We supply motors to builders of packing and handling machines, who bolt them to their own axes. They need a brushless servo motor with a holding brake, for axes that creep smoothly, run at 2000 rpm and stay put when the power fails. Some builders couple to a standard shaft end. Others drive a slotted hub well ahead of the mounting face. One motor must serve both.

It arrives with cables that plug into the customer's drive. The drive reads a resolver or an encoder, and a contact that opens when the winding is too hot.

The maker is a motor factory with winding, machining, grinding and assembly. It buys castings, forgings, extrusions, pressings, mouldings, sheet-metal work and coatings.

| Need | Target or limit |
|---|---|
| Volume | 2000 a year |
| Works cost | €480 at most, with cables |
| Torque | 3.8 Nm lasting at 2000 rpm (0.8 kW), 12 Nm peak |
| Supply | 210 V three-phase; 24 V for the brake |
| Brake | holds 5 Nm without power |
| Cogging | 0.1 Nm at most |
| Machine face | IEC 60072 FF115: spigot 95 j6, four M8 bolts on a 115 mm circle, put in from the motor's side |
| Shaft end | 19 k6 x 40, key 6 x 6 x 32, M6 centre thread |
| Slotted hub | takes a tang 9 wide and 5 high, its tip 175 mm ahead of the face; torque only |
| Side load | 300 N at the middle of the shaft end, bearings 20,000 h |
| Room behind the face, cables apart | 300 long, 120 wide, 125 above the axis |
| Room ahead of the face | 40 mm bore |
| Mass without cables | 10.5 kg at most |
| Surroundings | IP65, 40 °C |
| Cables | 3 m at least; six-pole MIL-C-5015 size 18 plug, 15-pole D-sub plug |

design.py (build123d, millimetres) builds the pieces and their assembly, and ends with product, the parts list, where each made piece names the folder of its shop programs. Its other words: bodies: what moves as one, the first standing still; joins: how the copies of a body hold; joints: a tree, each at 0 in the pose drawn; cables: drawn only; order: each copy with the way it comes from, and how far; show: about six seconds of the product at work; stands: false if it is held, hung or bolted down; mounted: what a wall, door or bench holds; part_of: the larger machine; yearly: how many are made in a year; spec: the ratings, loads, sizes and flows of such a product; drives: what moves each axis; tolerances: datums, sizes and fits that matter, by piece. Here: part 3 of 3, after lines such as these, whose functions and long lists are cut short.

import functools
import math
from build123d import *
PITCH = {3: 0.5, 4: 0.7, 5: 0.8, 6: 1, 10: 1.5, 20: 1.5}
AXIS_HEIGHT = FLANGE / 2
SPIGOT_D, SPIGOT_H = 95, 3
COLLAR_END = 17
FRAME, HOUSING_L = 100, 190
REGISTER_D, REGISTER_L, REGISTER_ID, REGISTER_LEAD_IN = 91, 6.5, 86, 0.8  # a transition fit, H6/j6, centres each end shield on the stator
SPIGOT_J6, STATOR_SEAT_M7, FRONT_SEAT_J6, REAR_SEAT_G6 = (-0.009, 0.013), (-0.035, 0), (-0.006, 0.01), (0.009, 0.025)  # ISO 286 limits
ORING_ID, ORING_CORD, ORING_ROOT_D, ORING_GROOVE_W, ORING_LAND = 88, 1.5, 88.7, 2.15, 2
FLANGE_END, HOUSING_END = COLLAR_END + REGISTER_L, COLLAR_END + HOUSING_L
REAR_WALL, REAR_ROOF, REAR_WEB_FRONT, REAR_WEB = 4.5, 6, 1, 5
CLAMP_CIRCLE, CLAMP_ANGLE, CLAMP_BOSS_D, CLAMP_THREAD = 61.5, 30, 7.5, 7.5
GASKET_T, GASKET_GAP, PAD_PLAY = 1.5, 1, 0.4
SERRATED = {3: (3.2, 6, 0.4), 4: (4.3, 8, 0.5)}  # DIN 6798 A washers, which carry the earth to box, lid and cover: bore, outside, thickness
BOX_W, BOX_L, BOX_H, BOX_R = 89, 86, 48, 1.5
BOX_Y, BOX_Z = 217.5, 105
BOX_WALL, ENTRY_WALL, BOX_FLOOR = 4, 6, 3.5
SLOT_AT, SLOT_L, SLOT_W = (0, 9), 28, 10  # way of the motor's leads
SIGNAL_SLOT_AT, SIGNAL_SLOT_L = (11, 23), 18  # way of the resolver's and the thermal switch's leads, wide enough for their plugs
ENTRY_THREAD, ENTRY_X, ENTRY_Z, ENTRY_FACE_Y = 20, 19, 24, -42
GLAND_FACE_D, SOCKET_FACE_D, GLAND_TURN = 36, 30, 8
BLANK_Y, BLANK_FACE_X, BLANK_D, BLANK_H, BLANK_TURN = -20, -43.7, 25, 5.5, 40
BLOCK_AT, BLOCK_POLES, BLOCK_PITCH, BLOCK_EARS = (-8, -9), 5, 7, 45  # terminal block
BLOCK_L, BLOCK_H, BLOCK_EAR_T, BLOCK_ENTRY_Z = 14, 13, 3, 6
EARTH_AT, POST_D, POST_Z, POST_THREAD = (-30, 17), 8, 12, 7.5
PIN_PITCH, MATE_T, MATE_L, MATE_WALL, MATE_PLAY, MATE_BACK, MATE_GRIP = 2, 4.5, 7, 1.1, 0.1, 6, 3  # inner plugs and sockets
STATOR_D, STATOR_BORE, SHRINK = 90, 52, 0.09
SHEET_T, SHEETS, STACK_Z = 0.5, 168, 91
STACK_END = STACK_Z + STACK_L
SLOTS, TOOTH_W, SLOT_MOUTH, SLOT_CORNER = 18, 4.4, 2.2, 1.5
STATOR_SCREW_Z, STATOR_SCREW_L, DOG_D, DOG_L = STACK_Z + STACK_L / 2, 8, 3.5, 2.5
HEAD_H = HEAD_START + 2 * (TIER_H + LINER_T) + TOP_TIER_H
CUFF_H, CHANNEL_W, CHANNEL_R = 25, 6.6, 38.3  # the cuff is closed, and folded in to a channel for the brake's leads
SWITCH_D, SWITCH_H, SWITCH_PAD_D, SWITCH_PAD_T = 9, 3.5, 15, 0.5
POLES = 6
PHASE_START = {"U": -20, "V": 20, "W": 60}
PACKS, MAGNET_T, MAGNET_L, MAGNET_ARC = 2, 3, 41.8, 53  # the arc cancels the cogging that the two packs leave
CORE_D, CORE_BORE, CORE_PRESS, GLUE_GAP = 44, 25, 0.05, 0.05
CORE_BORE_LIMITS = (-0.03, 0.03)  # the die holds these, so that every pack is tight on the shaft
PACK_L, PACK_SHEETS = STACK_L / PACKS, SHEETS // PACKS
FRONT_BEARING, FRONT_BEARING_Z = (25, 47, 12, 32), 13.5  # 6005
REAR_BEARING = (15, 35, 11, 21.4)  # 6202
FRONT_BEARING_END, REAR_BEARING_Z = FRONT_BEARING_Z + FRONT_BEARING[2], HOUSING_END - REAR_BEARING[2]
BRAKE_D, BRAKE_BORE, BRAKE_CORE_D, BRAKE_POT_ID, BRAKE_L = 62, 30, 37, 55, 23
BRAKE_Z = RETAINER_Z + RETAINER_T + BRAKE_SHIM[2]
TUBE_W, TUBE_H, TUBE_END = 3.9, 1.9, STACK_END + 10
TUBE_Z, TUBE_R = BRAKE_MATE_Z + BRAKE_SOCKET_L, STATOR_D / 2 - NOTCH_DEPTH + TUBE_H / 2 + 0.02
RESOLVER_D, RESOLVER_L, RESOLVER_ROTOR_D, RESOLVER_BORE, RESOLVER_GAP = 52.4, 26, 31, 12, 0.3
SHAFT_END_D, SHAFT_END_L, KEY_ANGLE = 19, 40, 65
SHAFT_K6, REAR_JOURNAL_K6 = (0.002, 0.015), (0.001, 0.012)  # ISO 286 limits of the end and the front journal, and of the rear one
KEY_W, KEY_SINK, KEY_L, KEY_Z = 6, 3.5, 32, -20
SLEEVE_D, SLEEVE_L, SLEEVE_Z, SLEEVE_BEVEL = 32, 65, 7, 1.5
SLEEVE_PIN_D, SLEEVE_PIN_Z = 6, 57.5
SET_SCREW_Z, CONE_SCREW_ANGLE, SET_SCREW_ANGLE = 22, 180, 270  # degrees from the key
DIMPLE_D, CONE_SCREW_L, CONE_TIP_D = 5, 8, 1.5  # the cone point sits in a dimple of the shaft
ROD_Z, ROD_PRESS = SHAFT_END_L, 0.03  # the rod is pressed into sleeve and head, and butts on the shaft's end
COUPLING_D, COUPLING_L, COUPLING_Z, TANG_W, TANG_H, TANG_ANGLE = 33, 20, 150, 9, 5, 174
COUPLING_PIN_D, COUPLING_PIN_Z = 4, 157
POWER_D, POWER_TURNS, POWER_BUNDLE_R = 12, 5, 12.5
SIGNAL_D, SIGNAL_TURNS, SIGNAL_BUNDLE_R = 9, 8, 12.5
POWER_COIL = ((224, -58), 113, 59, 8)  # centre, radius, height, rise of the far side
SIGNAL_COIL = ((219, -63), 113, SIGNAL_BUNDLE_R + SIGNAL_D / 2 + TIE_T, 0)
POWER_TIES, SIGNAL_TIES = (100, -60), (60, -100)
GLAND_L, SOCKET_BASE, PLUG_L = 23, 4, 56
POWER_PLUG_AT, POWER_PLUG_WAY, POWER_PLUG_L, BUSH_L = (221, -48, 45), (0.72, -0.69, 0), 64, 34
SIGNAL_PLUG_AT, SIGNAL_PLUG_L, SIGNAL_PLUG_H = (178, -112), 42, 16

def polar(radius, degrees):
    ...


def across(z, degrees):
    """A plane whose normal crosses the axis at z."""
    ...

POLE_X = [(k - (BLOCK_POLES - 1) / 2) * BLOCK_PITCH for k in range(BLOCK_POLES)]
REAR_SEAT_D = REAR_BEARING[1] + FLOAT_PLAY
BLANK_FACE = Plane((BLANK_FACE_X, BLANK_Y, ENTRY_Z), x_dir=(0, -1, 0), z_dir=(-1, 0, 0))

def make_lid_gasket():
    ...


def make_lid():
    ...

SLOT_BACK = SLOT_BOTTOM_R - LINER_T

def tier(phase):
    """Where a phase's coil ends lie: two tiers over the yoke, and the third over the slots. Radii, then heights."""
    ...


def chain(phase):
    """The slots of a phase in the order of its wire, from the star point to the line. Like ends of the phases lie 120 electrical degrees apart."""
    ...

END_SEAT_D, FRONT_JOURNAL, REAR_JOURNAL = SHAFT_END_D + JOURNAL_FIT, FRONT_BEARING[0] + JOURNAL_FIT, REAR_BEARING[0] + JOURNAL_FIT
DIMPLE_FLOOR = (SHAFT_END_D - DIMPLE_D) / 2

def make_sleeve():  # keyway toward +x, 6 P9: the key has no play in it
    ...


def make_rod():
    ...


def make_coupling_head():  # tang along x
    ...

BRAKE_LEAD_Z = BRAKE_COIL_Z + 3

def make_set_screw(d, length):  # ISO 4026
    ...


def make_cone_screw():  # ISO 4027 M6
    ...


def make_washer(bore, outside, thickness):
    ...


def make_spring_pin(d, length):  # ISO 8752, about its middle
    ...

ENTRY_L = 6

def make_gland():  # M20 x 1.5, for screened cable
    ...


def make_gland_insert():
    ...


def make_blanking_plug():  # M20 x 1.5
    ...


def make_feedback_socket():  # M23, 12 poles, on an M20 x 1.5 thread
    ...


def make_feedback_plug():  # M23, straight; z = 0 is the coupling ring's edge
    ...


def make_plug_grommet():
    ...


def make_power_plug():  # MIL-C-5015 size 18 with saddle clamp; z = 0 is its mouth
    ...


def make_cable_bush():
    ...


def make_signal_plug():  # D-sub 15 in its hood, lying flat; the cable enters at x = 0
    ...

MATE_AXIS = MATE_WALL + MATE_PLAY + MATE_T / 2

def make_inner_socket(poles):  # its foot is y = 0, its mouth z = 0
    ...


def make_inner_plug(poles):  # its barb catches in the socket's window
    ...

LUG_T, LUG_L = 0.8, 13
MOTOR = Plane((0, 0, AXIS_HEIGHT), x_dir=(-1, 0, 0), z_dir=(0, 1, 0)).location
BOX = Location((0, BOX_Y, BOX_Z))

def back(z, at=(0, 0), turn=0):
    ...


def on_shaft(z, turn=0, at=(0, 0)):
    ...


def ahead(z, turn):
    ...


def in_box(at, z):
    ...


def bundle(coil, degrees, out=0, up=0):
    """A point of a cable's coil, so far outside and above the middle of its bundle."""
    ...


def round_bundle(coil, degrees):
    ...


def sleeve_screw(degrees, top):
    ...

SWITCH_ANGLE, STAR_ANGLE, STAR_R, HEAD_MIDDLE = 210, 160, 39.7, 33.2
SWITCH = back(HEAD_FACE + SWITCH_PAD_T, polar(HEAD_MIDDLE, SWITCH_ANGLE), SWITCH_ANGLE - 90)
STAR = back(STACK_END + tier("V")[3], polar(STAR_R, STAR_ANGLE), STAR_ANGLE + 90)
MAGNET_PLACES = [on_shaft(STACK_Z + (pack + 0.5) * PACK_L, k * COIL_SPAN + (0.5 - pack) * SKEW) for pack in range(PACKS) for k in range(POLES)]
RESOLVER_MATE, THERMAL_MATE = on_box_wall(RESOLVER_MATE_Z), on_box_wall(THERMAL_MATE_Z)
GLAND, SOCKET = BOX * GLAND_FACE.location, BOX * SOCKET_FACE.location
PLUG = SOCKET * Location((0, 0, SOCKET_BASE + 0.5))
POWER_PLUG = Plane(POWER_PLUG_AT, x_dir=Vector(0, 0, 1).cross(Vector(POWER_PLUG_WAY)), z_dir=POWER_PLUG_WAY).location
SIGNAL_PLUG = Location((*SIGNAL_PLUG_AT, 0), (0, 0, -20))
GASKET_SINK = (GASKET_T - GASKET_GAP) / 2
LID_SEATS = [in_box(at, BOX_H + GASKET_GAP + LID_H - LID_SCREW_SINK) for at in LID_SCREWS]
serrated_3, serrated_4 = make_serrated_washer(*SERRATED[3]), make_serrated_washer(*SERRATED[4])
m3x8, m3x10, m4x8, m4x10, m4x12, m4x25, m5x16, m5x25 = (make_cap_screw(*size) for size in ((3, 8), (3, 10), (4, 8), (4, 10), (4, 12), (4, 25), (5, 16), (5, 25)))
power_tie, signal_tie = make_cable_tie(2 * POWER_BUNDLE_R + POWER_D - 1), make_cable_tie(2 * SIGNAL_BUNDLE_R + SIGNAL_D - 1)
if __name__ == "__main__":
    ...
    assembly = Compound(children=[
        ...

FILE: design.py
        in_box(EARTH_AT, POST_Z + LUG_T + 0.8) * make_washer(4.3, 9, 0.5),  # Earth spring washer-1
        in_box(EARTH_AT, POST_Z + LUG_T + 0.8 + 0.5) * m4x8,  # Earth screw-1
        in_box((0, 0), BOX_H - GASKET_SINK) * make_lid_gasket(),  # Lid gasket-1
        in_box((0, 0), BOX_H + GASKET_GAP) * make_lid(),  # Lid-1
        *[seat * serrated_4 for seat in LID_SEATS],  # Lid washer
        *[seat * Pos(Z=SERRATED[4][2]) * m4x12 for seat in LID_SEATS],  # Lid screw
        GLAND * Rotation(0, 0, GLAND_TURN) * make_gland(),  # Cable gland-1
        GLAND * make_gland_insert(),  # Gland insert-1
        BOX * BLANK_FACE.location * Rotation(0, 0, -BLANK_TURN) * make_blanking_plug(),  # Blanking plug-1
        SOCKET * make_feedback_socket(),  # Feedback socket-1
        RESOLVER_MATE * make_inner_socket(6),  # Resolver socket-1
        RESOLVER_MATE * make_inner_plug(6),  # Resolver plug-1
        THERMAL_MATE * make_inner_socket(2),  # Thermal socket-1
        THERMAL_MATE * make_inner_plug(2),  # Thermal plug-1
        PLUG * make_feedback_plug(),  # Feedback plug-1
        PLUG * make_plug_grommet(),  # Plug grommet-1
        POWER_PLUG * make_power_plug(),  # Power plug-1
        POWER_PLUG * make_cable_bush(),  # Cable bush-1
        SIGNAL_PLUG * make_signal_plug(),  # Signal plug-1
        *[round_bundle(POWER_COIL, angle) * power_tie for angle in POWER_TIES],  # Power cable tie
        *[round_bundle(SIGNAL_COIL, angle) * signal_tie for angle in SIGNAL_TIES],  # Signal cable tie
        ahead(SLEEVE_Z, KEY_ANGLE) * make_sleeve(),  # Sleeve-1
        sleeve_screw(CONE_SCREW_ANGLE, DIMPLE_FLOOR + CONE_TIP_D / 2 + CONE_SCREW_L) * make_cone_screw(),  # Cone screw-1
        sleeve_screw(SET_SCREW_ANGLE, SHAFT_END_D / 2 + 6) * make_set_screw(6, 6),  # Set screw-1
        ahead(ROD_Z, KEY_ANGLE) * make_rod(),  # Rod-1
        ahead(0, KEY_ANGLE) * across(SLEEVE_PIN_Z, 90).location * make_spring_pin(SLEEVE_PIN_D, SLEEVE_D),  # Sleeve pin-1
        ahead(COUPLING_Z, TANG_ANGLE) * make_coupling_head(),  # Coupling head-1
        ahead(0, TANG_ANGLE) * across(COUPLING_PIN_Z, 0).location * make_spring_pin(COUPLING_PIN_D, 26),  # Coupling pin-1
    ])


# ---------------------------------------------------------------- wiring

REAR, FRONT, UP = [0, 1, 0], [0, -1, 0], [0, 0, 1]


def point(place, *local):
    return (place * Location(local)).position


def way_of(place, *local):
    return point(place, *local) - point(place, 0, 0, 0)


def cable(d, finish, *stations):
    """A cable through (point, direction) stations, all on the frame."""
    return {"d": d, "finish": finish, "through": [["frame", [round(v, 2) for v in Vector(at)], [round(v, 3) for v in Vector(way).normalized()]] for at, way in stations]}


def laid(points, first, last):
    """Stations along a smooth line through the points."""
    points = [Vector(p) for p in points]
    ways = [(b - a) / (b - a).length ** 2 + (c - b) / (c - b).length ** 2 for a, b, c in zip(points, points[1:], points[2:])]
    return list(zip(points, [first, *ways, last]))


def coiled(coil, turns, bundle_r, start, end, twist):
    """The turns of a coil: they wind once round the middle of their bundle, beginning at the angle twist; negative turns wind the other way."""
    angles = range(start, end + 1, 20)
    return [bundle(coil, a, *polar(bundle_r, twist - (a - start) / turns)) for a in angles]


def lead(d, finish, *stations):
    """A wire that goes from each station to the next in two arcs."""
    through = [stations[0]]
    for (a, u), (b, v) in zip(stations, stations[1:]):
        a, b, u, v = Vector(a), Vector(b), Vector(u).normalized(), Vector(v).normalized()
        square, along = (b - a).length ** 2, (b - a).dot(u + v)
        leg = square / (along + math.sqrt(along ** 2 + 2 * (1 - u.dot(v)) * square))
        near, far = a + u * leg, b - v * leg
        through += [((near + far) / 2, far - near), (b, v)] if (u - v).length > 0.01 or (b - a).cross(u).length > 0.01 else [(b, v)]
    return cable(d, finish, *through)


def pole(k, side, depth=0):
    return point(BOX, BLOCK_AT[0] + POLE_X[k], BLOCK_AT[1] + side * (BLOCK_L / 2 - depth), POST_Z + BLOCK_ENTRY_Z)


def up_to_box(x, height, slot=SLOT_AT, bend=8, start=REAR_WEB - 1):
    """A lane through the window in the rear housing's web, so high over the axis, and up through a slot in its roof."""
    y, z = BOX_Y + slot[1], AXIS_HEIGHT + height
    return [((x, HOUSING_END + start, z), REAR), ((x, y - bend, z), REAR), ((x, y, z + bend), UP), ((x, y, BOX_Z + BOX_FLOOR + 1), UP)]


def to_pole(k):
    return [(pole(k, 1), FRONT), (pole(k, 1, 5), FRONT)]


def on_stator(radius, degrees, height):
    """A point so high over the rear end of the stack."""
    return point(back(STACK_END + height, polar(radius, degrees)))


def round_stator(degrees, way, rise=0, out=0):
    return way_of(MOTOR, *polar(way, degrees + 90), rise) + way_of(MOTOR, *polar(out, degrees), 0)

def brake_leads(side, k, colour):
    """From the coil to its plug, and from the socket through the tube and the cuff's channel to a terminal."""
    x, start, tube = side * 0.7, BRAKE_Z + BRAKE_LEAD_Z, AXIS_HEIGHT + TUBE_R
    return [lead(1.2, colour, *[((x, start, AXIS_HEIGHT + d / 2), UP) for d in (BRAKE_POT_ID, BRAKE_D)]),
            lead(1.2, colour, ((x, TUBE_Z, tube), REAR), ((x, TUBE_END, tube), REAR), ((x, STACK_END + CUFF_H, AXIS_HEIGHT + CHANNEL_R + 1.2), REAR),
                 *up_to_box(x, 37.6, start=0), *to_pole(k))]


def out_of_sheath(k):
    """One of the power cable's six cores, from the gland's insert to the end of the sheath."""
    return [(point(GLAND, *polar(3, 180 + 60 * k), z), REAR) for z in (GLAND_L + 1.5, SHEATH_END)]


def core(k, colour, d):
    return lead(d, colour, *out_of_sheath(k), (pole(k, -1, -4 if k < 4 else 0), REAR), (pole(k, -1, 5), REAR))


def to_inner_plug(mate, x, bend, pin=0):
    """From the signal slot across to the right wall, and forward into a plug."""
    end, y = point(mate, pin, MATE_AXIS, MATE_GRIP), BOX_Y + SIGNAL_SLOT_AT[1]
    return [((x, y, end.Z - bend), UP), ((x + bend, y, end.Z), (1, 0, 0)), ((end.X, y - bend, end.Z), FRONT), (end, FRONT)]


def pigtail(d, colour, mate, height, pin=0):
    """From an inner socket to the contacts of the M23 socket."""
    return lead(d, colour, (point(mate, pin, MATE_AXIS, -MATE_L - MATE_BACK), FRONT), (point(SOCKET, 0, height - pin, 1 - ENTRY_L), FRONT))


def thermal_leads(pin):
    """One of the switch's two leads, in a silicone-glass sleeve up to its plug, and on from the socket."""
    lane, height = THERMAL_LANE + pin, HEAD_H + SWITCH_PAD_T + SWITCH_H / 2
    exit_at = point(SWITCH, math.sqrt((SWITCH_D / 2) ** 2 - pin ** 2), -pin, SWITCH_H / 2)
    return [lead(THERMAL_LEAD_D, "white plastic", (exit_at, way_of(SWITCH, 1, 0, 0)), *[(on_stator(36.5 - pin, a, height), round_stator(a, -1)) for a in (165, 140, 116)],
                 *up_to_box(lane, 36.2 - 0.7 * pin, SIGNAL_SLOT_AT, start=REAR_WEB + 1), *to_inner_plug(THERMAL_MATE, lane, 10, pin)),
            pigtail(THERMAL_LEAD_D, "white plastic", THERMAL_MATE, 3, pin)]


def star_link(side, across_splice, *stations):
    """The sleeved start of a phase, into one end of the splice."""
    return lead(1.6, "#e9dfc0 plastic", *stations, (point(STAR, side * 5, across_splice, 1.75), way_of(STAR, -side, 0, 0)))


# Each phase runs from the star point at its first slot (U 100, V 140, W 180 degrees) to its lead at the last (U 40, V 80, W 120)
STAR_END, LINE_END = ({phase: chain(phase)[k] for phase in PHASE_START} for k in (0, -1))
U_TOP, V_TOP, OVER_HEAD = tier("U")[3], tier("V")[3], HEAD_H + 1.3
PHASE_LEAD_D, RESOLVER_LEAD_D, THERMAL_LEAD_D = 2, 3.3, 1.7
SHEATH_END, PHASE_CORE_D, BRAKE_WIRE_D = -ENTRY_L + 2, 2.8, 1.8  # 1.5 and 0.5 mm2
POWER_WAY = [(-17.7, 134, 126.3), (-13, 117, 120), (-2, 85, 111), (10, 42, 111), (26, 7, 112), (43, -24, 105), (62, -52, 96), (76, -83, 86), (90, -114, 76), (108, -141, 69), (137, -161, 66),
             (182, -173, 66)]
LOOP_START, LOOP_MIDDLE = (263, -188, 49), (305, -146, 45)  # the power cable's turn from its coil to its plug
SIGNAL_WAY = [(21.2, 101, 127.2), (28.2, 86, 120.8), (49, 60, 103), (71, 17, 77), (76, -14, 62), (78, -60, 46), (85, -97, 35), (103, -132, 28), (127, -156, 25), (159, -172, 25)]
BUSH_END = point(POWER_PLUG, 0, 0, POWER_PLUG_L + BUSH_L)
TO_POWER_PLUG = -Vector(POWER_PLUG_WAY)
SIGNAL_ENTRY = point(SIGNAL_PLUG, 0, 0, SIGNAL_PLUG_H / 2)
TO_SIGNAL_PLUG = point(SIGNAL_PLUG, 1, 0, SIGNAL_PLUG_H / 2) - SIGNAL_ENTRY
RESOLVER_LANE, THERMAL_LANE, LEAD_Y = SIGNAL_SLOT_AT[0] + 4.5, SIGNAL_SLOT_AT[0] - 4, BOX_Y + SIGNAL_SLOT_AT[1]

cables = [
    cable(POWER_D, "#a89f62 plastic", (point(GLAND, 0, 0, SHEATH_END), FRONT),
          *laid([point(GLAND, 0, 0, GLAND_L + 1.5), *POWER_WAY, *coiled(POWER_COIL, -POWER_TURNS, POWER_BUNDLE_R, -80, 1660, 70), LOOP_START], FRONT, (1, 0, -0.1)),
          (LOOP_MIDDLE, REAR), (BUSH_END, TO_POWER_PLUG), (point(POWER_PLUG, 0, 0, POWER_PLUG_L - 10), TO_POWER_PLUG)),
    cable(SIGNAL_D, "#cdb983 plastic", (point(PLUG, 0, 0, PLUG_L - 12), FRONT),
          *laid([point(PLUG, 0, 0, PLUG_L), *SIGNAL_WAY, *coiled(SIGNAL_COIL, SIGNAL_TURNS, SIGNAL_BUNDLE_R, -100, 2340, 35), SIGNAL_ENTRY], FRONT, TO_SIGNAL_PLUG),
          (SIGNAL_ENTRY + TO_SIGNAL_PLUG * 10, TO_SIGNAL_PLUG)),
    lead(PHASE_LEAD_D, "black plastic", *[(on_stator(HEAD_MIDDLE, LINE_END["U"], height), REAR) for height in (U_TOP - 0.2, OVER_HEAD - 6.5)],
         *[(on_stator(HEAD_MIDDLE, a, OVER_HEAD), round_stator(a, 1)) for a in (52, 64)], *up_to_box(-8, 34.5), *to_pole(0)),
    lead(PHASE_LEAD_D, "red plastic", (on_stator(40.5, LINE_END["V"], V_TOP), REAR), *up_to_box(-4.5, 37.3, start=0), *to_pole(1)),
    lead(PHASE_LEAD_D, "blue plastic", (on_stator(31, LINE_END["W"], HEAD_H), round_stator(LINE_END["W"], -1, 0.3, 0.1)), *up_to_box(3.3, 34.8), *to_pole(4)),
    star_link(-1, -1.3, (on_stator(40.5, STAR_END["U"], U_TOP), round_stator(STAR_END["U"], 1, 1.2)), (on_stator(41, 130, V_TOP + 1.75), round_stator(130, 1))),
    star_link(-1, 1.3, (on_stator(38.4, STAR_END["V"], V_TOP), round_stator(STAR_END["V"], 1, 0.5))),
    star_link(1, 0, (on_stator(SLOT_BACK, STAR_END["W"] + 4, V_TOP + 3.7), round_stator(STAR_END["W"] + 4, -1, out=0.5))),
    *brake_leads(-1, 2, "white plastic"), *brake_leads(1, 3, "brown plastic"),
    *[core(k, "black plastic", PHASE_CORE_D) for k in (0, 1, 4)], core(2, "white plastic", BRAKE_WIRE_D), core(3, "brown plastic", BRAKE_WIRE_D),
    lead(PHASE_CORE_D, "#7fb61e plastic", *out_of_sheath(5), ((EARTH_AT[0] + 0.5, BOX_Y + BLOCK_AT[1] - 2, BOX_Z + 23), (-0.2, 1, -0.5)),
         (point(in_box(EARTH_AT, POST_Z), 0, -LUG_L, 2.1), REAR)),
    *thermal_leads(-PIN_PITCH / 2), *thermal_leads(PIN_PITCH / 2),
    lead(RESOLVER_LEAD_D, "grey plastic", (point(MOTOR, *polar(RESOLVER_D / 2, 115), LEAD_Y), way_of(MOTOR, *polar(1, 115), 0)),
         ((RESOLVER_LANE, LEAD_Y, BOX_Z - 12), UP), *to_inner_plug(RESOLVER_MATE, RESOLVER_LANE, 10.4)),
    pigtail(RESOLVER_LEAD_D, "grey plastic", RESOLVER_MATE, -2),
]


# ---------------------------------------------------------------- product

def copies(name, count):
    return [f"{name}-{k + 1}" for k in range(count)]


def put(names, way=None, travel=0, **words):
    step = {"put": [names] if isinstance(names, str) else names, **words}
    return {**step, "from": [round(v, 4) for v in Vector(way)], "travel": travel} if way else step


def made(folder, material, finish):
    return {"folder": folder, "material": material, "finish": finish}


def bought(name, material, finish, grams=None, **words):
    return {"bought": name, "material": material, "finish": finish, **({"grams": grams} if grams else {}), **words}


def thread(d, end, male=True):
    return [{"male": male, "d": d, "pitch": PITCH[d], "from": [0, 0, 0], "to": [0, 0, end]}]


def screw(size, finish="blackened steel"):
    return {"bought": f"ISO4762 {size}", "finish": finish}


def stacked(name, sheets, way):
    return {"group": name, "steps": [put(sheets[0]), *[put(sheet, way, 5) for sheet in sheets[1:]]]}


def wound(phase):
    """A phase is pulled in together with its wedges, and its coil ends are covered before the next."""
    papers = [put(copies(f"{end} paper {phase}", 3), way, 30) for end, way in (("Front", FRONT), ("Rear", REAR)) if phase != "W"]
    return [put([WEDGES[round(angle * SLOTS / 360)] for angle in chain(phase)], REAR, 120), put(f"Winding {phase}-1", in_place="wound"), *papers]


def fit(d, z, size, nominal=None):
    """The limits of a round face; nominal is the size that they count from."""
    return {"at": [d / 2, 0, z], "size": size if isinstance(size, str) else [round(limit + (nominal or d) - d, 3) for limit in size]}


def spigot_fits(face, way):
    """Both lands of an end shield's spigot."""
    return [fit(REGISTER_D, face + way * z, SPIGOT_J6) for z in (ORING_LAND / 2, REGISTER_L - 1)]


BLACK = "#26282c paint"
ENTRY = thread(ENTRY_THREAD, -ENTRY_L)
WIRE = "enamelled copper wire 0.9 class H, wound as 3 coils of 41 turns, 210 V 4.3 A"
BRAKE_BODY = "permanent-magnet holding brake 6 Nm 24 V 0.24 A, magnet body with keyed 2-pole plug"
BRAKE_ARMATURE = "armature with flat spring and outward steel hub, bored 29 H7 and keywayed, for a 6 Nm holding brake"
PAPER = bought("phase separator of aramid paper 0.25, cut and folded", "paper", "#e9dfc0 plastic", 0.2)
LACING = bought("polyester lacing tape 2 x 0.2, class F", "twine", "white plastic", 0.03)
RESOLVER = "frameless resolver size 21, two poles, 7 V 10 kHz"
GLAND_NAME = "EMC cable gland M20 x 1.5 IP68 with sealing ring and insert, for 9 to 13 mm"
PLUG_NAME = "M23 signal plug 12 poles IP67, straight"
POWER_PLUG_NAME = "MIL-C-5015 plug MS3106 size 18, 6 poles 500 V 13 A lasting, 22 A at most, with cable clamp and bush"
STATOR_SHEETS, ROTOR_SHEETS = copies("Stator lamination", SHEETS), copies("Rotor lamination", SHEETS)
ROTOR_PACKS = [ROTOR_SHEETS[:PACK_SHEETS], ROTOR_SHEETS[PACK_SHEETS:]]
MAGNETS, LINERS, WEDGES = copies("Magnet", POLES * PACKS), copies("Slot liner", SLOTS), copies("Slot wedge", SLOTS)
LACINGS = copies("Lacing U", 6) + copies("Lacing W", 6)
BRAKE_FIXED = ["Brake inner pole-1", "Brake magnet-1", "Brake outer pole-1", "Brake coil-1", "Brake plug-1"]
BRAKE_TURNING = ["Brake hub-1", "Brake spring-1", "Brake armature-1", *copies("Brake rivet", 6)]
SEALED_SCREWS = [(*pair, casting) for name, count, casting in (("Tie", 4, "Rear housing-1"), ("Retainer", 3, "Flange-1"))
                 for pair in zip(copies(f"{name} screw", count), copies(f"{name} washer", count))]

product = {
    "name": "Brushless servo motor with brake",
    "yearly": 2000,
    "pieces": {
        "Housing": made("housing", "aluminium 6063-T6", BLACK),
        "Flange": made("flange", "aluminium A380", "aluminium"),
        "Rear housing": made("rear_housing", "aluminium A380", BLACK),
        "Rear cover": made("rear_cover", "aluminium A380", BLACK),
        "Terminal box": made("terminal_box", "aluminium A380", BLACK),
        "Lid": made("lid", "aluminium A380", BLACK),
        # the foam is closed-cell silicone
        "Cover gasket": made("cover_gasket", "foam", "black rubber"),
        "Box gasket": made("box_gasket", "foam", "black rubber"),
        "Lid gasket": made("lid_gasket", "foam", "black rubber"),
        "Rating plate": made("rating_plate", "aluminium 1050-H14", "aluminium"),
        "Stator lamination": made("stator_lamination", "electrical steel M400-50A", "steel"),
        "Rotor lamination": made("rotor_lamination", "electrical steel M400-50A", "steel"),
        "Shaft": made("shaft", "steel C45", "steel"),
        "End plate": made("end_plate", "aluminium 6061-T6", "aluminium"),
        "Bearing retainer": made("bearing_retainer", "structural steel S355", "zinc steel"),
        "Sleeve": made("sleeve", "steel C45", "#5d5e60 steel"),
        "Rod": made("rod", "steel C45", "#5d5e60 steel"),
        "Coupling head": made("coupling_head", "steel C45", "#8b8987 steel"),
        # only the wire and the banding tape are bought: the maker winds, varnishes and cures them
        "Winding U": bought(WIRE + ", phase U", "copper", "copper", 210),
        "Winding V": bought(WIRE + ", phase V", "copper", "copper", 235),
        "Winding W": bought(WIRE + ", phase W", "copper", "copper", 235),
        "Slot liner": bought("slot liner of aramid paper 0.25, formed", "paper", "#e9dfc0 plastic", 0.6),
        "Slot wedge": bought("U-shaped slot wedge of aramid paper 0.25, formed", "paper", "#d9c58f plastic", 0.25),
        "Front paper U": PAPER,
        "Rear paper U": PAPER,
        "Front paper V": PAPER,
        "Rear paper V": PAPER,
        "Lacing U": LACING,
        "Lacing W": LACING,
        "Coil cuff": bought("closed cuff of aramid paper 0.25 x 25, formed to 87", "paper", "#e9dfc0 plastic", 1.7),
        "Switch pad": bought("insulating pad 15 x 0.5 of aramid-polyimide laminate, 8 kV", "paper", "#e9dfc0 plastic", 0.1),
        "Thermal switch": bought("thermal switch 140 C, normally closed, reinforced insulation 4 kV on cap and sleeved leads", "plastic", "white plastic", 2),
        "Star point": bought("insulated crimp splice for the star point", "copper", "white plastic", 1),
        "Lead tube": bought("flat insulating tube 3.9 x 1.9 of glass polyester, class F", "glass fibre", "#d9c58f plastic", 0.5),
        "Brake socket": bought("keyed blind-mate socket 2 poles 50 V 3 A, contacts floating by 1 each way", "PPS-GF40", "black plastic", 2.1),
        "Magnet": bought(f"sintered Sm2Co17 arc magnet R25 x R22 x 41.8, {MAGNET_ARC} degrees", "steel", "nickel", 22),  # samarium-cobalt, north and south outward in turn
        "Bandage": bought("glass banding tape with epoxy, class H", "glass fibre", "#d8cf9f plastic", 8),
        "Brake inner pole": bought(BRAKE_BODY, "steel", "zinc steel", 167),
        "Brake magnet": bought(BRAKE_BODY, "steel", "black plastic", 35),
        "Brake outer pole": bought(BRAKE_BODY, "steel", "zinc steel", 114),
        "Brake coil": bought(BRAKE_BODY, "copper", "copper", 88),
        "Brake plug": bought(BRAKE_BODY, "PPS-GF40", "black plastic", 2),
        "Brake shim": bought("shim ring DIN 988 4 x 8 x 0.5", "steel", "steel", 0.15),
        "Brake armature": bought(BRAKE_ARMATURE, "steel", "blackened steel", 68),
        "Brake spring": bought(BRAKE_ARMATURE, "spring steel", "steel", 5),
        "Brake rivet": bought(BRAKE_ARMATURE, "steel", "steel", 0.5),
        "Brake hub": bought(BRAKE_ARMATURE, "steel", "zinc steel", 112),
        "Resolver stator": bought(RESOLVER, "steel", "aluminium", 190),
        "Resolver rotor": bought(RESOLVER, "steel", "steel", 85),
        "Resolver clamp": bought("synchro clamp 12.5 for M3", "steel", "steel", 2),
        "Front bearing inner ring": {"bought": "BEARING 6005"},
        "Front bearing outer ring": {"bought": "BEARING 6005"},
        "Rear bearing inner ring": {"bought": "BEARING 6202"},
        "Rear bearing outer ring": {"bought": "BEARING 6202"},
        "Wave spring": bought("wave spring washer 34 x 28 x 0.4 for bearing 6202, free height 3.2", "spring steel", "blackened steel", 1, flexible=True),
        "Circlip": bought("circlip DIN 471 25 x 1.2", "spring steel", "blackened steel", 1.9, flexible=True),
        "Shim": bought("shim ring DIN 988 25 x 35 x 0.3", "steel", "steel", 1.1),
        "Shaft seal": bought("radial shaft seal DIN 3760 A 22 x 32 x 7 FKM", "rubber FKM", "#2b1c18 rubber", 5),
        "O-ring": {"bought": f"ORING {ORING_ID}x{ORING_CORD}", "material": "rubber FKM"},
        "Shaft key": bought("parallel key DIN 6885 A 6 x 6 x 32", "steel", "steel", 9),
        "Hub key": bought("parallel key DIN 6885 A 6 x 6 x 14", "steel", "steel", 3.6),
        "Resolver key": bought("parallel key DIN 6885 A 4 x 4 x 10", "steel", "steel", 1.1),
        "Dowel": {"bought": "ISO2338 3x10"},
        "Sleeve pin": bought("spring pin ISO 8752 6 x 32", "spring steel", "steel", 4),
        "Coupling pin": bought("spring pin ISO 8752 4 x 26", "spring steel", "blackened steel", 1.6),
        "Set screw": {"bought": "ISO4026 M6x6", "finish": "blackened steel"},
        "Cone screw": bought("set screw ISO 4027 M6 x 8 with cone point", "steel", "blackened steel", 1.3, threads=thread(6, (6 - CONE_TIP_D) / 2 - CONE_SCREW_L)),
        "Stator screw": bought("set screw ISO 4028 M5 x 8 with dog point", "steel", "blackened steel", 0.8, threads=thread(5, DOG_L - STATOR_SCREW_L)),
        "Flange screw": screw("M4x25"),
        "Tie screw": screw("M5x25"),
        "Tie washer": {"bought": "ISO7089 M5"},
        "Retainer screw": screw("M5x16"),
        "Retainer washer": bought("washer ISO 7092 5.3 x 9 x 1", "steel", "blackened steel", 0.3),
        "Brake screw": screw("M4x10"),
        "Clamp screw": screw("M3x8"),
        "Cover screw": screw("M3x10"),
        "Cover washer": bought("serrated lock washer DIN 6798 A 3.2", "spring steel", "zinc steel", 0.06),
        "Box screw": screw("M4x12", "zinc steel"),
        "Box washer": bought("serrated lock washer DIN 6798 A 4.3", "spring steel", "zinc steel", 0.14),
        "Lid washer": bought("serrated lock washer DIN 6798 A 4.3", "spring steel", "zinc steel", 0.14),
        "Lid screw": screw("M4x12"),
        "Block screw": screw("M3x8"),
        "Earth screw": {"bought": "ISO4762 M4x8", "finish": "zinc steel"},
        "Earth washer": {"bought": "ISO7089 M4"},
        "Earth spring washer": {"bought": "DIN137 M4"},
        "Tail washer": {"bought": "ISO7089 M10"},
        "Tail nut": {"bought": "ISO7040 M10"},
        "Terminal block": bought("terminal block 5 poles 400 V 24 A", "PA6", "#e8e4d8 plastic", 22),
        "Window grommet": bought("oval cable grommet for a slot 26 x 8, grip 4", "silicone", "black rubber", 0.5),
        "Slot grommet": bought("oval cable grommet for a slot 28 x 10, grip 13", "silicone", "black rubber", 1.3),
        "Lead grommet": bought("oval cable grommet for a slot 18 x 10, grip 13", "silicone", "black rubber", 0.9),
        "Resolver socket": bought("keyed wire socket 6 poles, pitch 2, on an adhesive foot", "PA6", "white plastic", 1.3),
        "Resolver plug": bought("keyed wire plug 6 poles, pitch 2, latching", "PA6", "white plastic", 0.7),
        "Thermal socket": bought("keyed wire socket 2 poles, pitch 2, on an adhesive foot", "PA6", "white plastic", 0.6),
        "Thermal plug": bought("keyed wire plug 2 poles, pitch 2, latching", "PA6", "white plastic", 0.3),
        "Earth lug": bought("ring lug DIN 46234 4-2.5", "copper", "tin", 1),
        "Cable gland": bought(GLAND_NAME, "brass", "nickel", 50, threads=ENTRY),
        "Gland insert": bought(GLAND_NAME, "rubber NBR", "black rubber", 2),
        "Blanking plug": bought("blanking plug M20 x 1.5 IP68 with sealing ring", "PA6", "#26282c plastic", 3, threads=ENTRY),
        "Feedback socket": bought("M23 signal socket 12 poles IP67 with sealing ring, M20 x 1.5", "brass", "blackened steel", 35, threads=ENTRY),
        "Feedback plug": bought(PLUG_NAME, "brass", "nickel", 80),
        "Plug grommet": bought(PLUG_NAME, "rubber NBR", "black rubber", 1),
        "Power plug": bought(POWER_PLUG_NAME, "aluminium", "#4d5040 paint", 75),
        "Cable bush": bought(POWER_PLUG_NAME, "rubber CR", "black rubber", 9),
        "Signal plug": bought("D-sub plug 15 poles with hood", "plastic", "grey plastic", 25),
        "Power cable tie": bought("cable tie 3.6 x 200", "PA6", "black plastic", 0.7),
        "Signal cable tie": bought("cable tie 3.6 x 200", "PA6", "black plastic", 0.7),
    },
    "bodies": {
        "frame": ["Housing-1"],
        "rotor": ["Shaft-1", *ROTOR_SHEETS, *copies("End plate", 2), *MAGNETS, "Bandage-1", "Shaft key-1", "Hub key-1", "Resolver key-1",
                  "Front bearing inner ring-1", "Rear bearing inner ring-1", "Shim-1", "Circlip-1", *BRAKE_TURNING, "Resolver rotor-1", "Tail washer-1", "Tail nut-1",
                  "Sleeve-1", "Cone screw-1", "Set screw-1", "Rod-1", "Sleeve pin-1", "Coupling head-1", "Coupling pin-1"],
    },
    "joins": [
        # the stack is laser-welded along three notches
        *[[a, b, "weld"] for a, b in zip(STATOR_SHEETS, STATOR_SHEETS[1:])],
        *[[sheet, "Housing-1", "press"] for sheet in (STATOR_SHEETS[0], STATOR_SHEETS[-1])],
        *[[STATOR_SHEETS[k], "Housing-1", "glue"] for k in (SHEETS // 4, -SHEETS // 4)],
        # the same adhesive fills the pocket round the stator screw's dog, locks the screw and shuts its hole
        ["Stator screw-1", "Housing-1", "glue"],
        # the M5 screws pass through a wall: heads and washers are bedded in sealant, and tightened to 4 Nm
        *[[washer, other, "glue"] for bolt, washer, casting in SEALED_SCREWS for other in (bolt, casting)],
        *[[liner, STATOR_SHEETS[0], "glue"] for liner in LINERS],
        *[[wedge, liner, "glue"] for wedge, liner in zip(WEDGES, LINERS)],
        *[[f"Winding {phase}-1", LINERS[start * SLOTS // 360], "glue"] for phase, start in PHASE_START.items()],
        *[[paper, f"Winding {phase}-1", "glue"] for phase in "UV" for end in ("Front", "Rear") for paper in copies(f"{end} paper {phase}", 3)],
        *[[lacing, "Winding V-1", "tie"] for lacing in LACINGS],
        *[[cuff, lacing, "glue"] for cuff, lacing in zip(copies("Coil cuff", 2), LACINGS)],
        ["Switch pad-1", "Winding W-1", "glue"], ["Thermal switch-1", "Switch pad-1", "glue"], ["Star point-1", "Winding V-1", "glue"],
        # the brake's socket, set by a jig on the register and the dowel hole, and the tube's free end are glued to the housing's bore
        ["Lead tube-1", "Housing-1", "glue"], ["Brake socket-1", "Housing-1", "glue"],
        *[[a, b, "glue"] for pack in ROTOR_PACKS for a, b in zip(pack, pack[1:])],
        *[[pack[k], "Shaft-1", "press"] for pack in ROTOR_PACKS for k in (0, -1)],
        *[[magnet, ROTOR_PACKS[k // POLES][PACK_SHEETS // 2], "glue"] for k, magnet in enumerate(MAGNETS)],
        *[["Bandage-1", under, "glue"] for under in ("Magnet-7", *copies("End plate", 2))],
        *[[pressed, "Shaft-1", "press"] for pressed in (*copies("End plate", 2), "Brake hub-1", "Front bearing inner ring-1", "Rear bearing inner ring-1")],
        ["Shaft seal-1", "Flange-1", "press"],
        *[[f"{name} grommet-1", "Rear housing-1", "snap"] for name in ("Window", "Slot", "Lead")],
        *[[dowel, "Housing-1", "press"] for dowel in copies("Dowel", 2)],
        *[[f"{name} socket-1", other, join] for name in ("Resolver", "Thermal") for other, join in (("Terminal box-1", "glue"), (f"{name} plug-1", "snap"))],
        ["Rod-1", "Sleeve-1", "press"], ["Rod-1", "Coupling head-1", "press"],
        # thread-locker holds both set screws
        ["Cone screw-1", "Sleeve-1", "glue"], ["Set screw-1", "Sleeve-1", "glue"],
        ["Sleeve pin-1", "Sleeve-1", "press"], ["Coupling pin-1", "Coupling head-1", "press"],
        ["Rating plate-1", "Housing-1", "glue"],
    ],
    # the fits that centre the rotor in the stator and hold its core, and the faces that the driven machine meets
    "tolerances": {
        "Housing": {"features": [*[fit(REGISTER_D, z, "H6") for z in (REGISTER_L / 2, HOUSING_L - REGISTER_L / 2)], fit(STATOR_D, STATOR_SCREW_Z - COLLAR_END, STATOR_SEAT_M7)]},
        "Flange": {"features": [*spigot_fits(COLLAR_END, 1), fit(FRONT_BEARING[1], FRONT_BEARING_Z + FRONT_BEARING[2] / 2, FRONT_SEAT_J6), fit(SPIGOT_D, -SPIGOT_H / 2, SPIGOT_J6)]},
        "Rear housing": {"features": [*spigot_fits(0, -1), fit(REAR_SEAT_D, -REAR_BEARING[2] / 2, REAR_SEAT_G6, REAR_BEARING[1])]},
        "Shaft": {"features": [fit(END_SEAT_D, (KEY_Z + KEY_L / 2) / 2, SHAFT_K6, SHAFT_END_D), fit(FRONT_JOURNAL, FRONT_BEARING_Z + FRONT_BEARING[2] / 2, SHAFT_K6, FRONT_BEARING[0]),
                               fit(REAR_JOURNAL, REAR_BEARING_Z + REAR_BEARING[2] / 2, REAR_JOURNAL_K6, REAR_BEARING[0])]},
        "Rotor lamination": {"features": [{"at": [0, CORE_BORE / 2, SHEET_T / 2], "size": list(CORE_BORE_LIMITS)}]},
        "together": [["Sleeve", "Rod"], ["Coupling head", "Rod"]],
    },
    "joints": [{"name": "shaft", "type": "hinge", "on": "frame", "moves": "rotor", "at": [0, 0, AXIS_HEIGHT], "axis": FRONT}],
    "drives": [{"joint": "shaft", "by": ["Winding W-1", "Magnet-7"], "rated": 3.8, "peak": 12, "speed": 2000 * 6, "brake": True}],
    # The servo drive stands in a cabinet of its own and is left out. It has the fuses, limits the current and its duration,
    # and stops when the thermal switch opens; its stop circuit cuts the phases and the brake's supply.
    # 210 V three-phase, 4.3 A (14 A peak): drive - power plug - power cable, 1.5 mm2 - terminals 1, 2, 5 - windings U, V, W - star point.
    # 24 V DC, 0.24 A: the drive's brake output - power cable - terminals 3, 4 - lead tube - brake socket and plug - brake coil.
    # Earth: power cable - lug on the box's faced post - the box's four milled pads, and its screws on serrated washers - the rear housing's milled roof -
    # turned joint faces to housing and flange. These faces and all threads are masked from the paint. Serrated washers bond lid and cover; the screen ends in the gland.
    # 7 V 10 kHz, 50 mA: the drive's resolver input - signal plug - feedback cable - M23 plug and socket - resolver socket and plug - three pairs to the resolver.
    # 24 V, 10 mA: the drive's temperature input - feedback cable - M23 plug and socket - thermal socket and plug - thermal switch.
    # Its pad, cap and sleeve separate that circuit from the winding by reinforced insulation.
    "cables": cables,
    "order": [
        put("Housing-1"),
        {"group": "stator", "steps": [
            put(STATOR_SHEETS[0]),
            *[put(sheet, REAR, 5) for sheet in STATOR_SHEETS[1:]],
            put(LINERS, REAR, 100),
            *[step for phase in PHASE_START for step in wound(phase)],
            put(LACINGS, in_place="tied"),
            put(["Switch pad-1", "Star point-1"], REAR, 10), put("Thermal switch-1", REAR, 10),
            put("Coil cuff-1", FRONT, 30), put("Coil cuff-2", REAR, 35),
            put("Lead tube-1", FRONT, 130),
        ]},
        put("@stator", REAR, 150), put("Stator screw-1", [0, 0, -1], 12),
        # the socket's leads are pushed through the tube while the housing is open at both ends
        put("Brake socket-1", FRONT, 50),
        put("Dowel-1", FRONT, 12), put("Dowel-2", REAR, 12),
        {"group": "drive end", "steps": [
            put("Shaft-1"),
            put("End plate-1", REAR, 180),
            stacked("front pack", ROTOR_PACKS[0], REAR), put("@front pack", REAR, 175),
            stacked("rear pack", ROTOR_PACKS[1], FRONT), put("@rear pack", REAR, 130),
            put("End plate-2", REAR, 90),
            *[put(magnet, way_of(place, 1, 0, 0), 10) for magnet, place in zip(MAGNETS, MAGNET_PLACES)],
            put("Bandage-1", in_place="wound"),
            put("Hub key-1", way_of(on_shaft(0), 1, 0, 0), 25),
            put(BRAKE_TURNING, FRONT, 120),
            put(["Rear bearing inner ring-1", "Rear bearing outer ring-1"], REAR, 70),
            # with all keys in, the rotor is balanced to G2.5
            put("Resolver key-1", way_of(on_shaft(0), 1, 0, 0), 25),
            {"group": "brake body", "steps": [
                put("Bearing retainer-1"),
                put(copies("Brake shim", 3), REAR, 10), put(BRAKE_FIXED, REAR, 10), put(copies("Brake screw", 3), REAR, 40),
                put(["Front bearing inner ring-1", "Front bearing outer ring-1"], FRONT, 20),
            ]},
            put("@brake body", FRONT, 100),
            put("Shim-1", FRONT, 60), put("Circlip-1", FRONT, 60),
            {"group": "flange", "steps": [put("Flange-1"), put("O-ring-1", REAR, 20)]},
            put("@flange", FRONT, 70),
            put(copies("Retainer washer", 3), FRONT, 60), put(copies("Retainer screw", 3), FRONT, 75),
            # with these tight and the rotor pushed forward, a feeler reads the brake's gap; the brake shims are changed until it is 0.25 +- 0.05
            put("Shaft seal-1", FRONT, 55),
        ]},
        put("@drive end", FRONT, 260),
        put(copies("Flange screw", 4), FRONT, 40),
        {"group": "rear end", "steps": [put("Rear housing-1"), put("Window grommet-1", REAR, 55), put("O-ring-2", FRONT, 20), put("Wave spring-1", FRONT, 20)]},
        put("@rear end", REAR, 65),
        put(copies("Tie washer", 4), REAR, 55), put(copies("Tie screw", 4), REAR, 75),
        # the leads are guided up into the box from the open rear end
        put("Box gasket-1", UP, 10), put("Terminal box-1", UP, 10), put(copies("Box washer", 4), UP, 50), put(copies("Box screw", 4), UP, 60),
        put(["Slot grommet-1", "Lead grommet-1"], UP, 65),
        put(["Resolver stator-1", "Resolver rotor-1"], REAR, 50),
        put("Tail washer-1", REAR, 25), put("Tail nut-1", REAR, 25),
        *[put(clamp, path=[list(way_of(MOTOR, *polar(2.5, CLAMP_ANGLE + 120 * k), 0)), [0, 45, 0]]) for k, clamp in enumerate(copies("Resolver clamp", 3))],
        put(copies("Clamp screw", 3), REAR, 50),
        put("Terminal block-1", UP, 40), put(copies("Block screw", 2), UP, 45),
        put("Earth lug-1", UP, 40), put("Earth washer-1", UP, 40), put("Earth spring washer-1", UP, 40), put("Earth screw-1", UP, 45),
        put("Blanking plug-1", [-1, 0, 0], 20),
        put(["Cable gland-1", "Gland insert-1"], FRONT, 20), put("Feedback socket-1", FRONT, 20),
        # the M23 socket is screwed in with its short leads and their sockets free to turn
        *[put(f"{name} socket-1", path=[[-12, 0, 0], [0, 0, 45]]) for name in ("Resolver", "Thermal")],
        *[put(f"{name} plug-1", path=[[0, 10, 0], [-12, 0, 0], [0, 0, 45]]) for name in ("Resolver", "Thermal")],
        # commutation: direct current from U to V and W holds the rotor, and the resolver's stator is turned to read zero and clamped before the cover closes
        put("Cover gasket-1", REAR, 10), put("Rear cover-1", REAR, 10), put(copies("Cover washer", 4), REAR, 10), put(copies("Cover screw", 4), REAR, 20),
        put("Lid gasket-1", UP, 10), put("Lid-1", UP, 10), put(copies("Lid washer", 4), UP, 15), put(copies("Lid screw", 4), UP, 25),
        put(["Feedback plug-1", "Plug grommet-1"], FRONT, 25),
        put("Rating plate-1", UP, 10),
        put("Shaft key-1", way_of(on_shaft(0), 1, 0, 0), 15),
        # rod and head are pressed on in a fixture that clocks them; each cross hole is then reamed through both pieces, and pinned
        {"group": "extension", "steps": [
            put("Sleeve-1"), put("Rod-1", FRONT, 40), put("Sleeve pin-1", way_of(ahead(0, KEY_ANGLE), 0, 1, 0), 40),
            put("Coupling head-1", FRONT, 35), put("Coupling pin-1", way_of(ahead(0, TANG_ANGLE), 1, 0, 0), 40),
        ]},
        put("@extension", FRONT, 40),
        *[put(name, way_of(sleeve_screw(angle, 0), 0, 0, 1), 12) for name, angle in (("Cone screw-1", CONE_SCREW_ANGLE), ("Set screw-1", SET_SCREW_ANGLE))],
        put(["Power plug-1", "Cable bush-1"], UP, 60), put("Signal plug-1", UP, 30),
        put(copies("Power cable tie", 2), in_place="tied"), put(copies("Signal cable tie", 2), in_place="tied"),
    ],
    "show": [{"move": {"shaft": 90}, "seconds": 0.8}, {"move": {"shaft": 180}, "seconds": 0.8}, {"move": {"shaft": -180}, "seconds": 1.4},
             {"move": {"shaft": 1080}, "seconds": 3}],
    "part_of": "servo axis of a machine",  # the extension turns bare, and needs that machine's guard
    "stands": False,
    "mounted": ["Flange-1"],
    "spec": {"grams": 8300, "volts": 210, "watts": 800, "ip": 65, "mates": [["Flange-1", "PCD 115"]], "loads": [{"joint": "shaft", "newton_metres": 12}]},
}
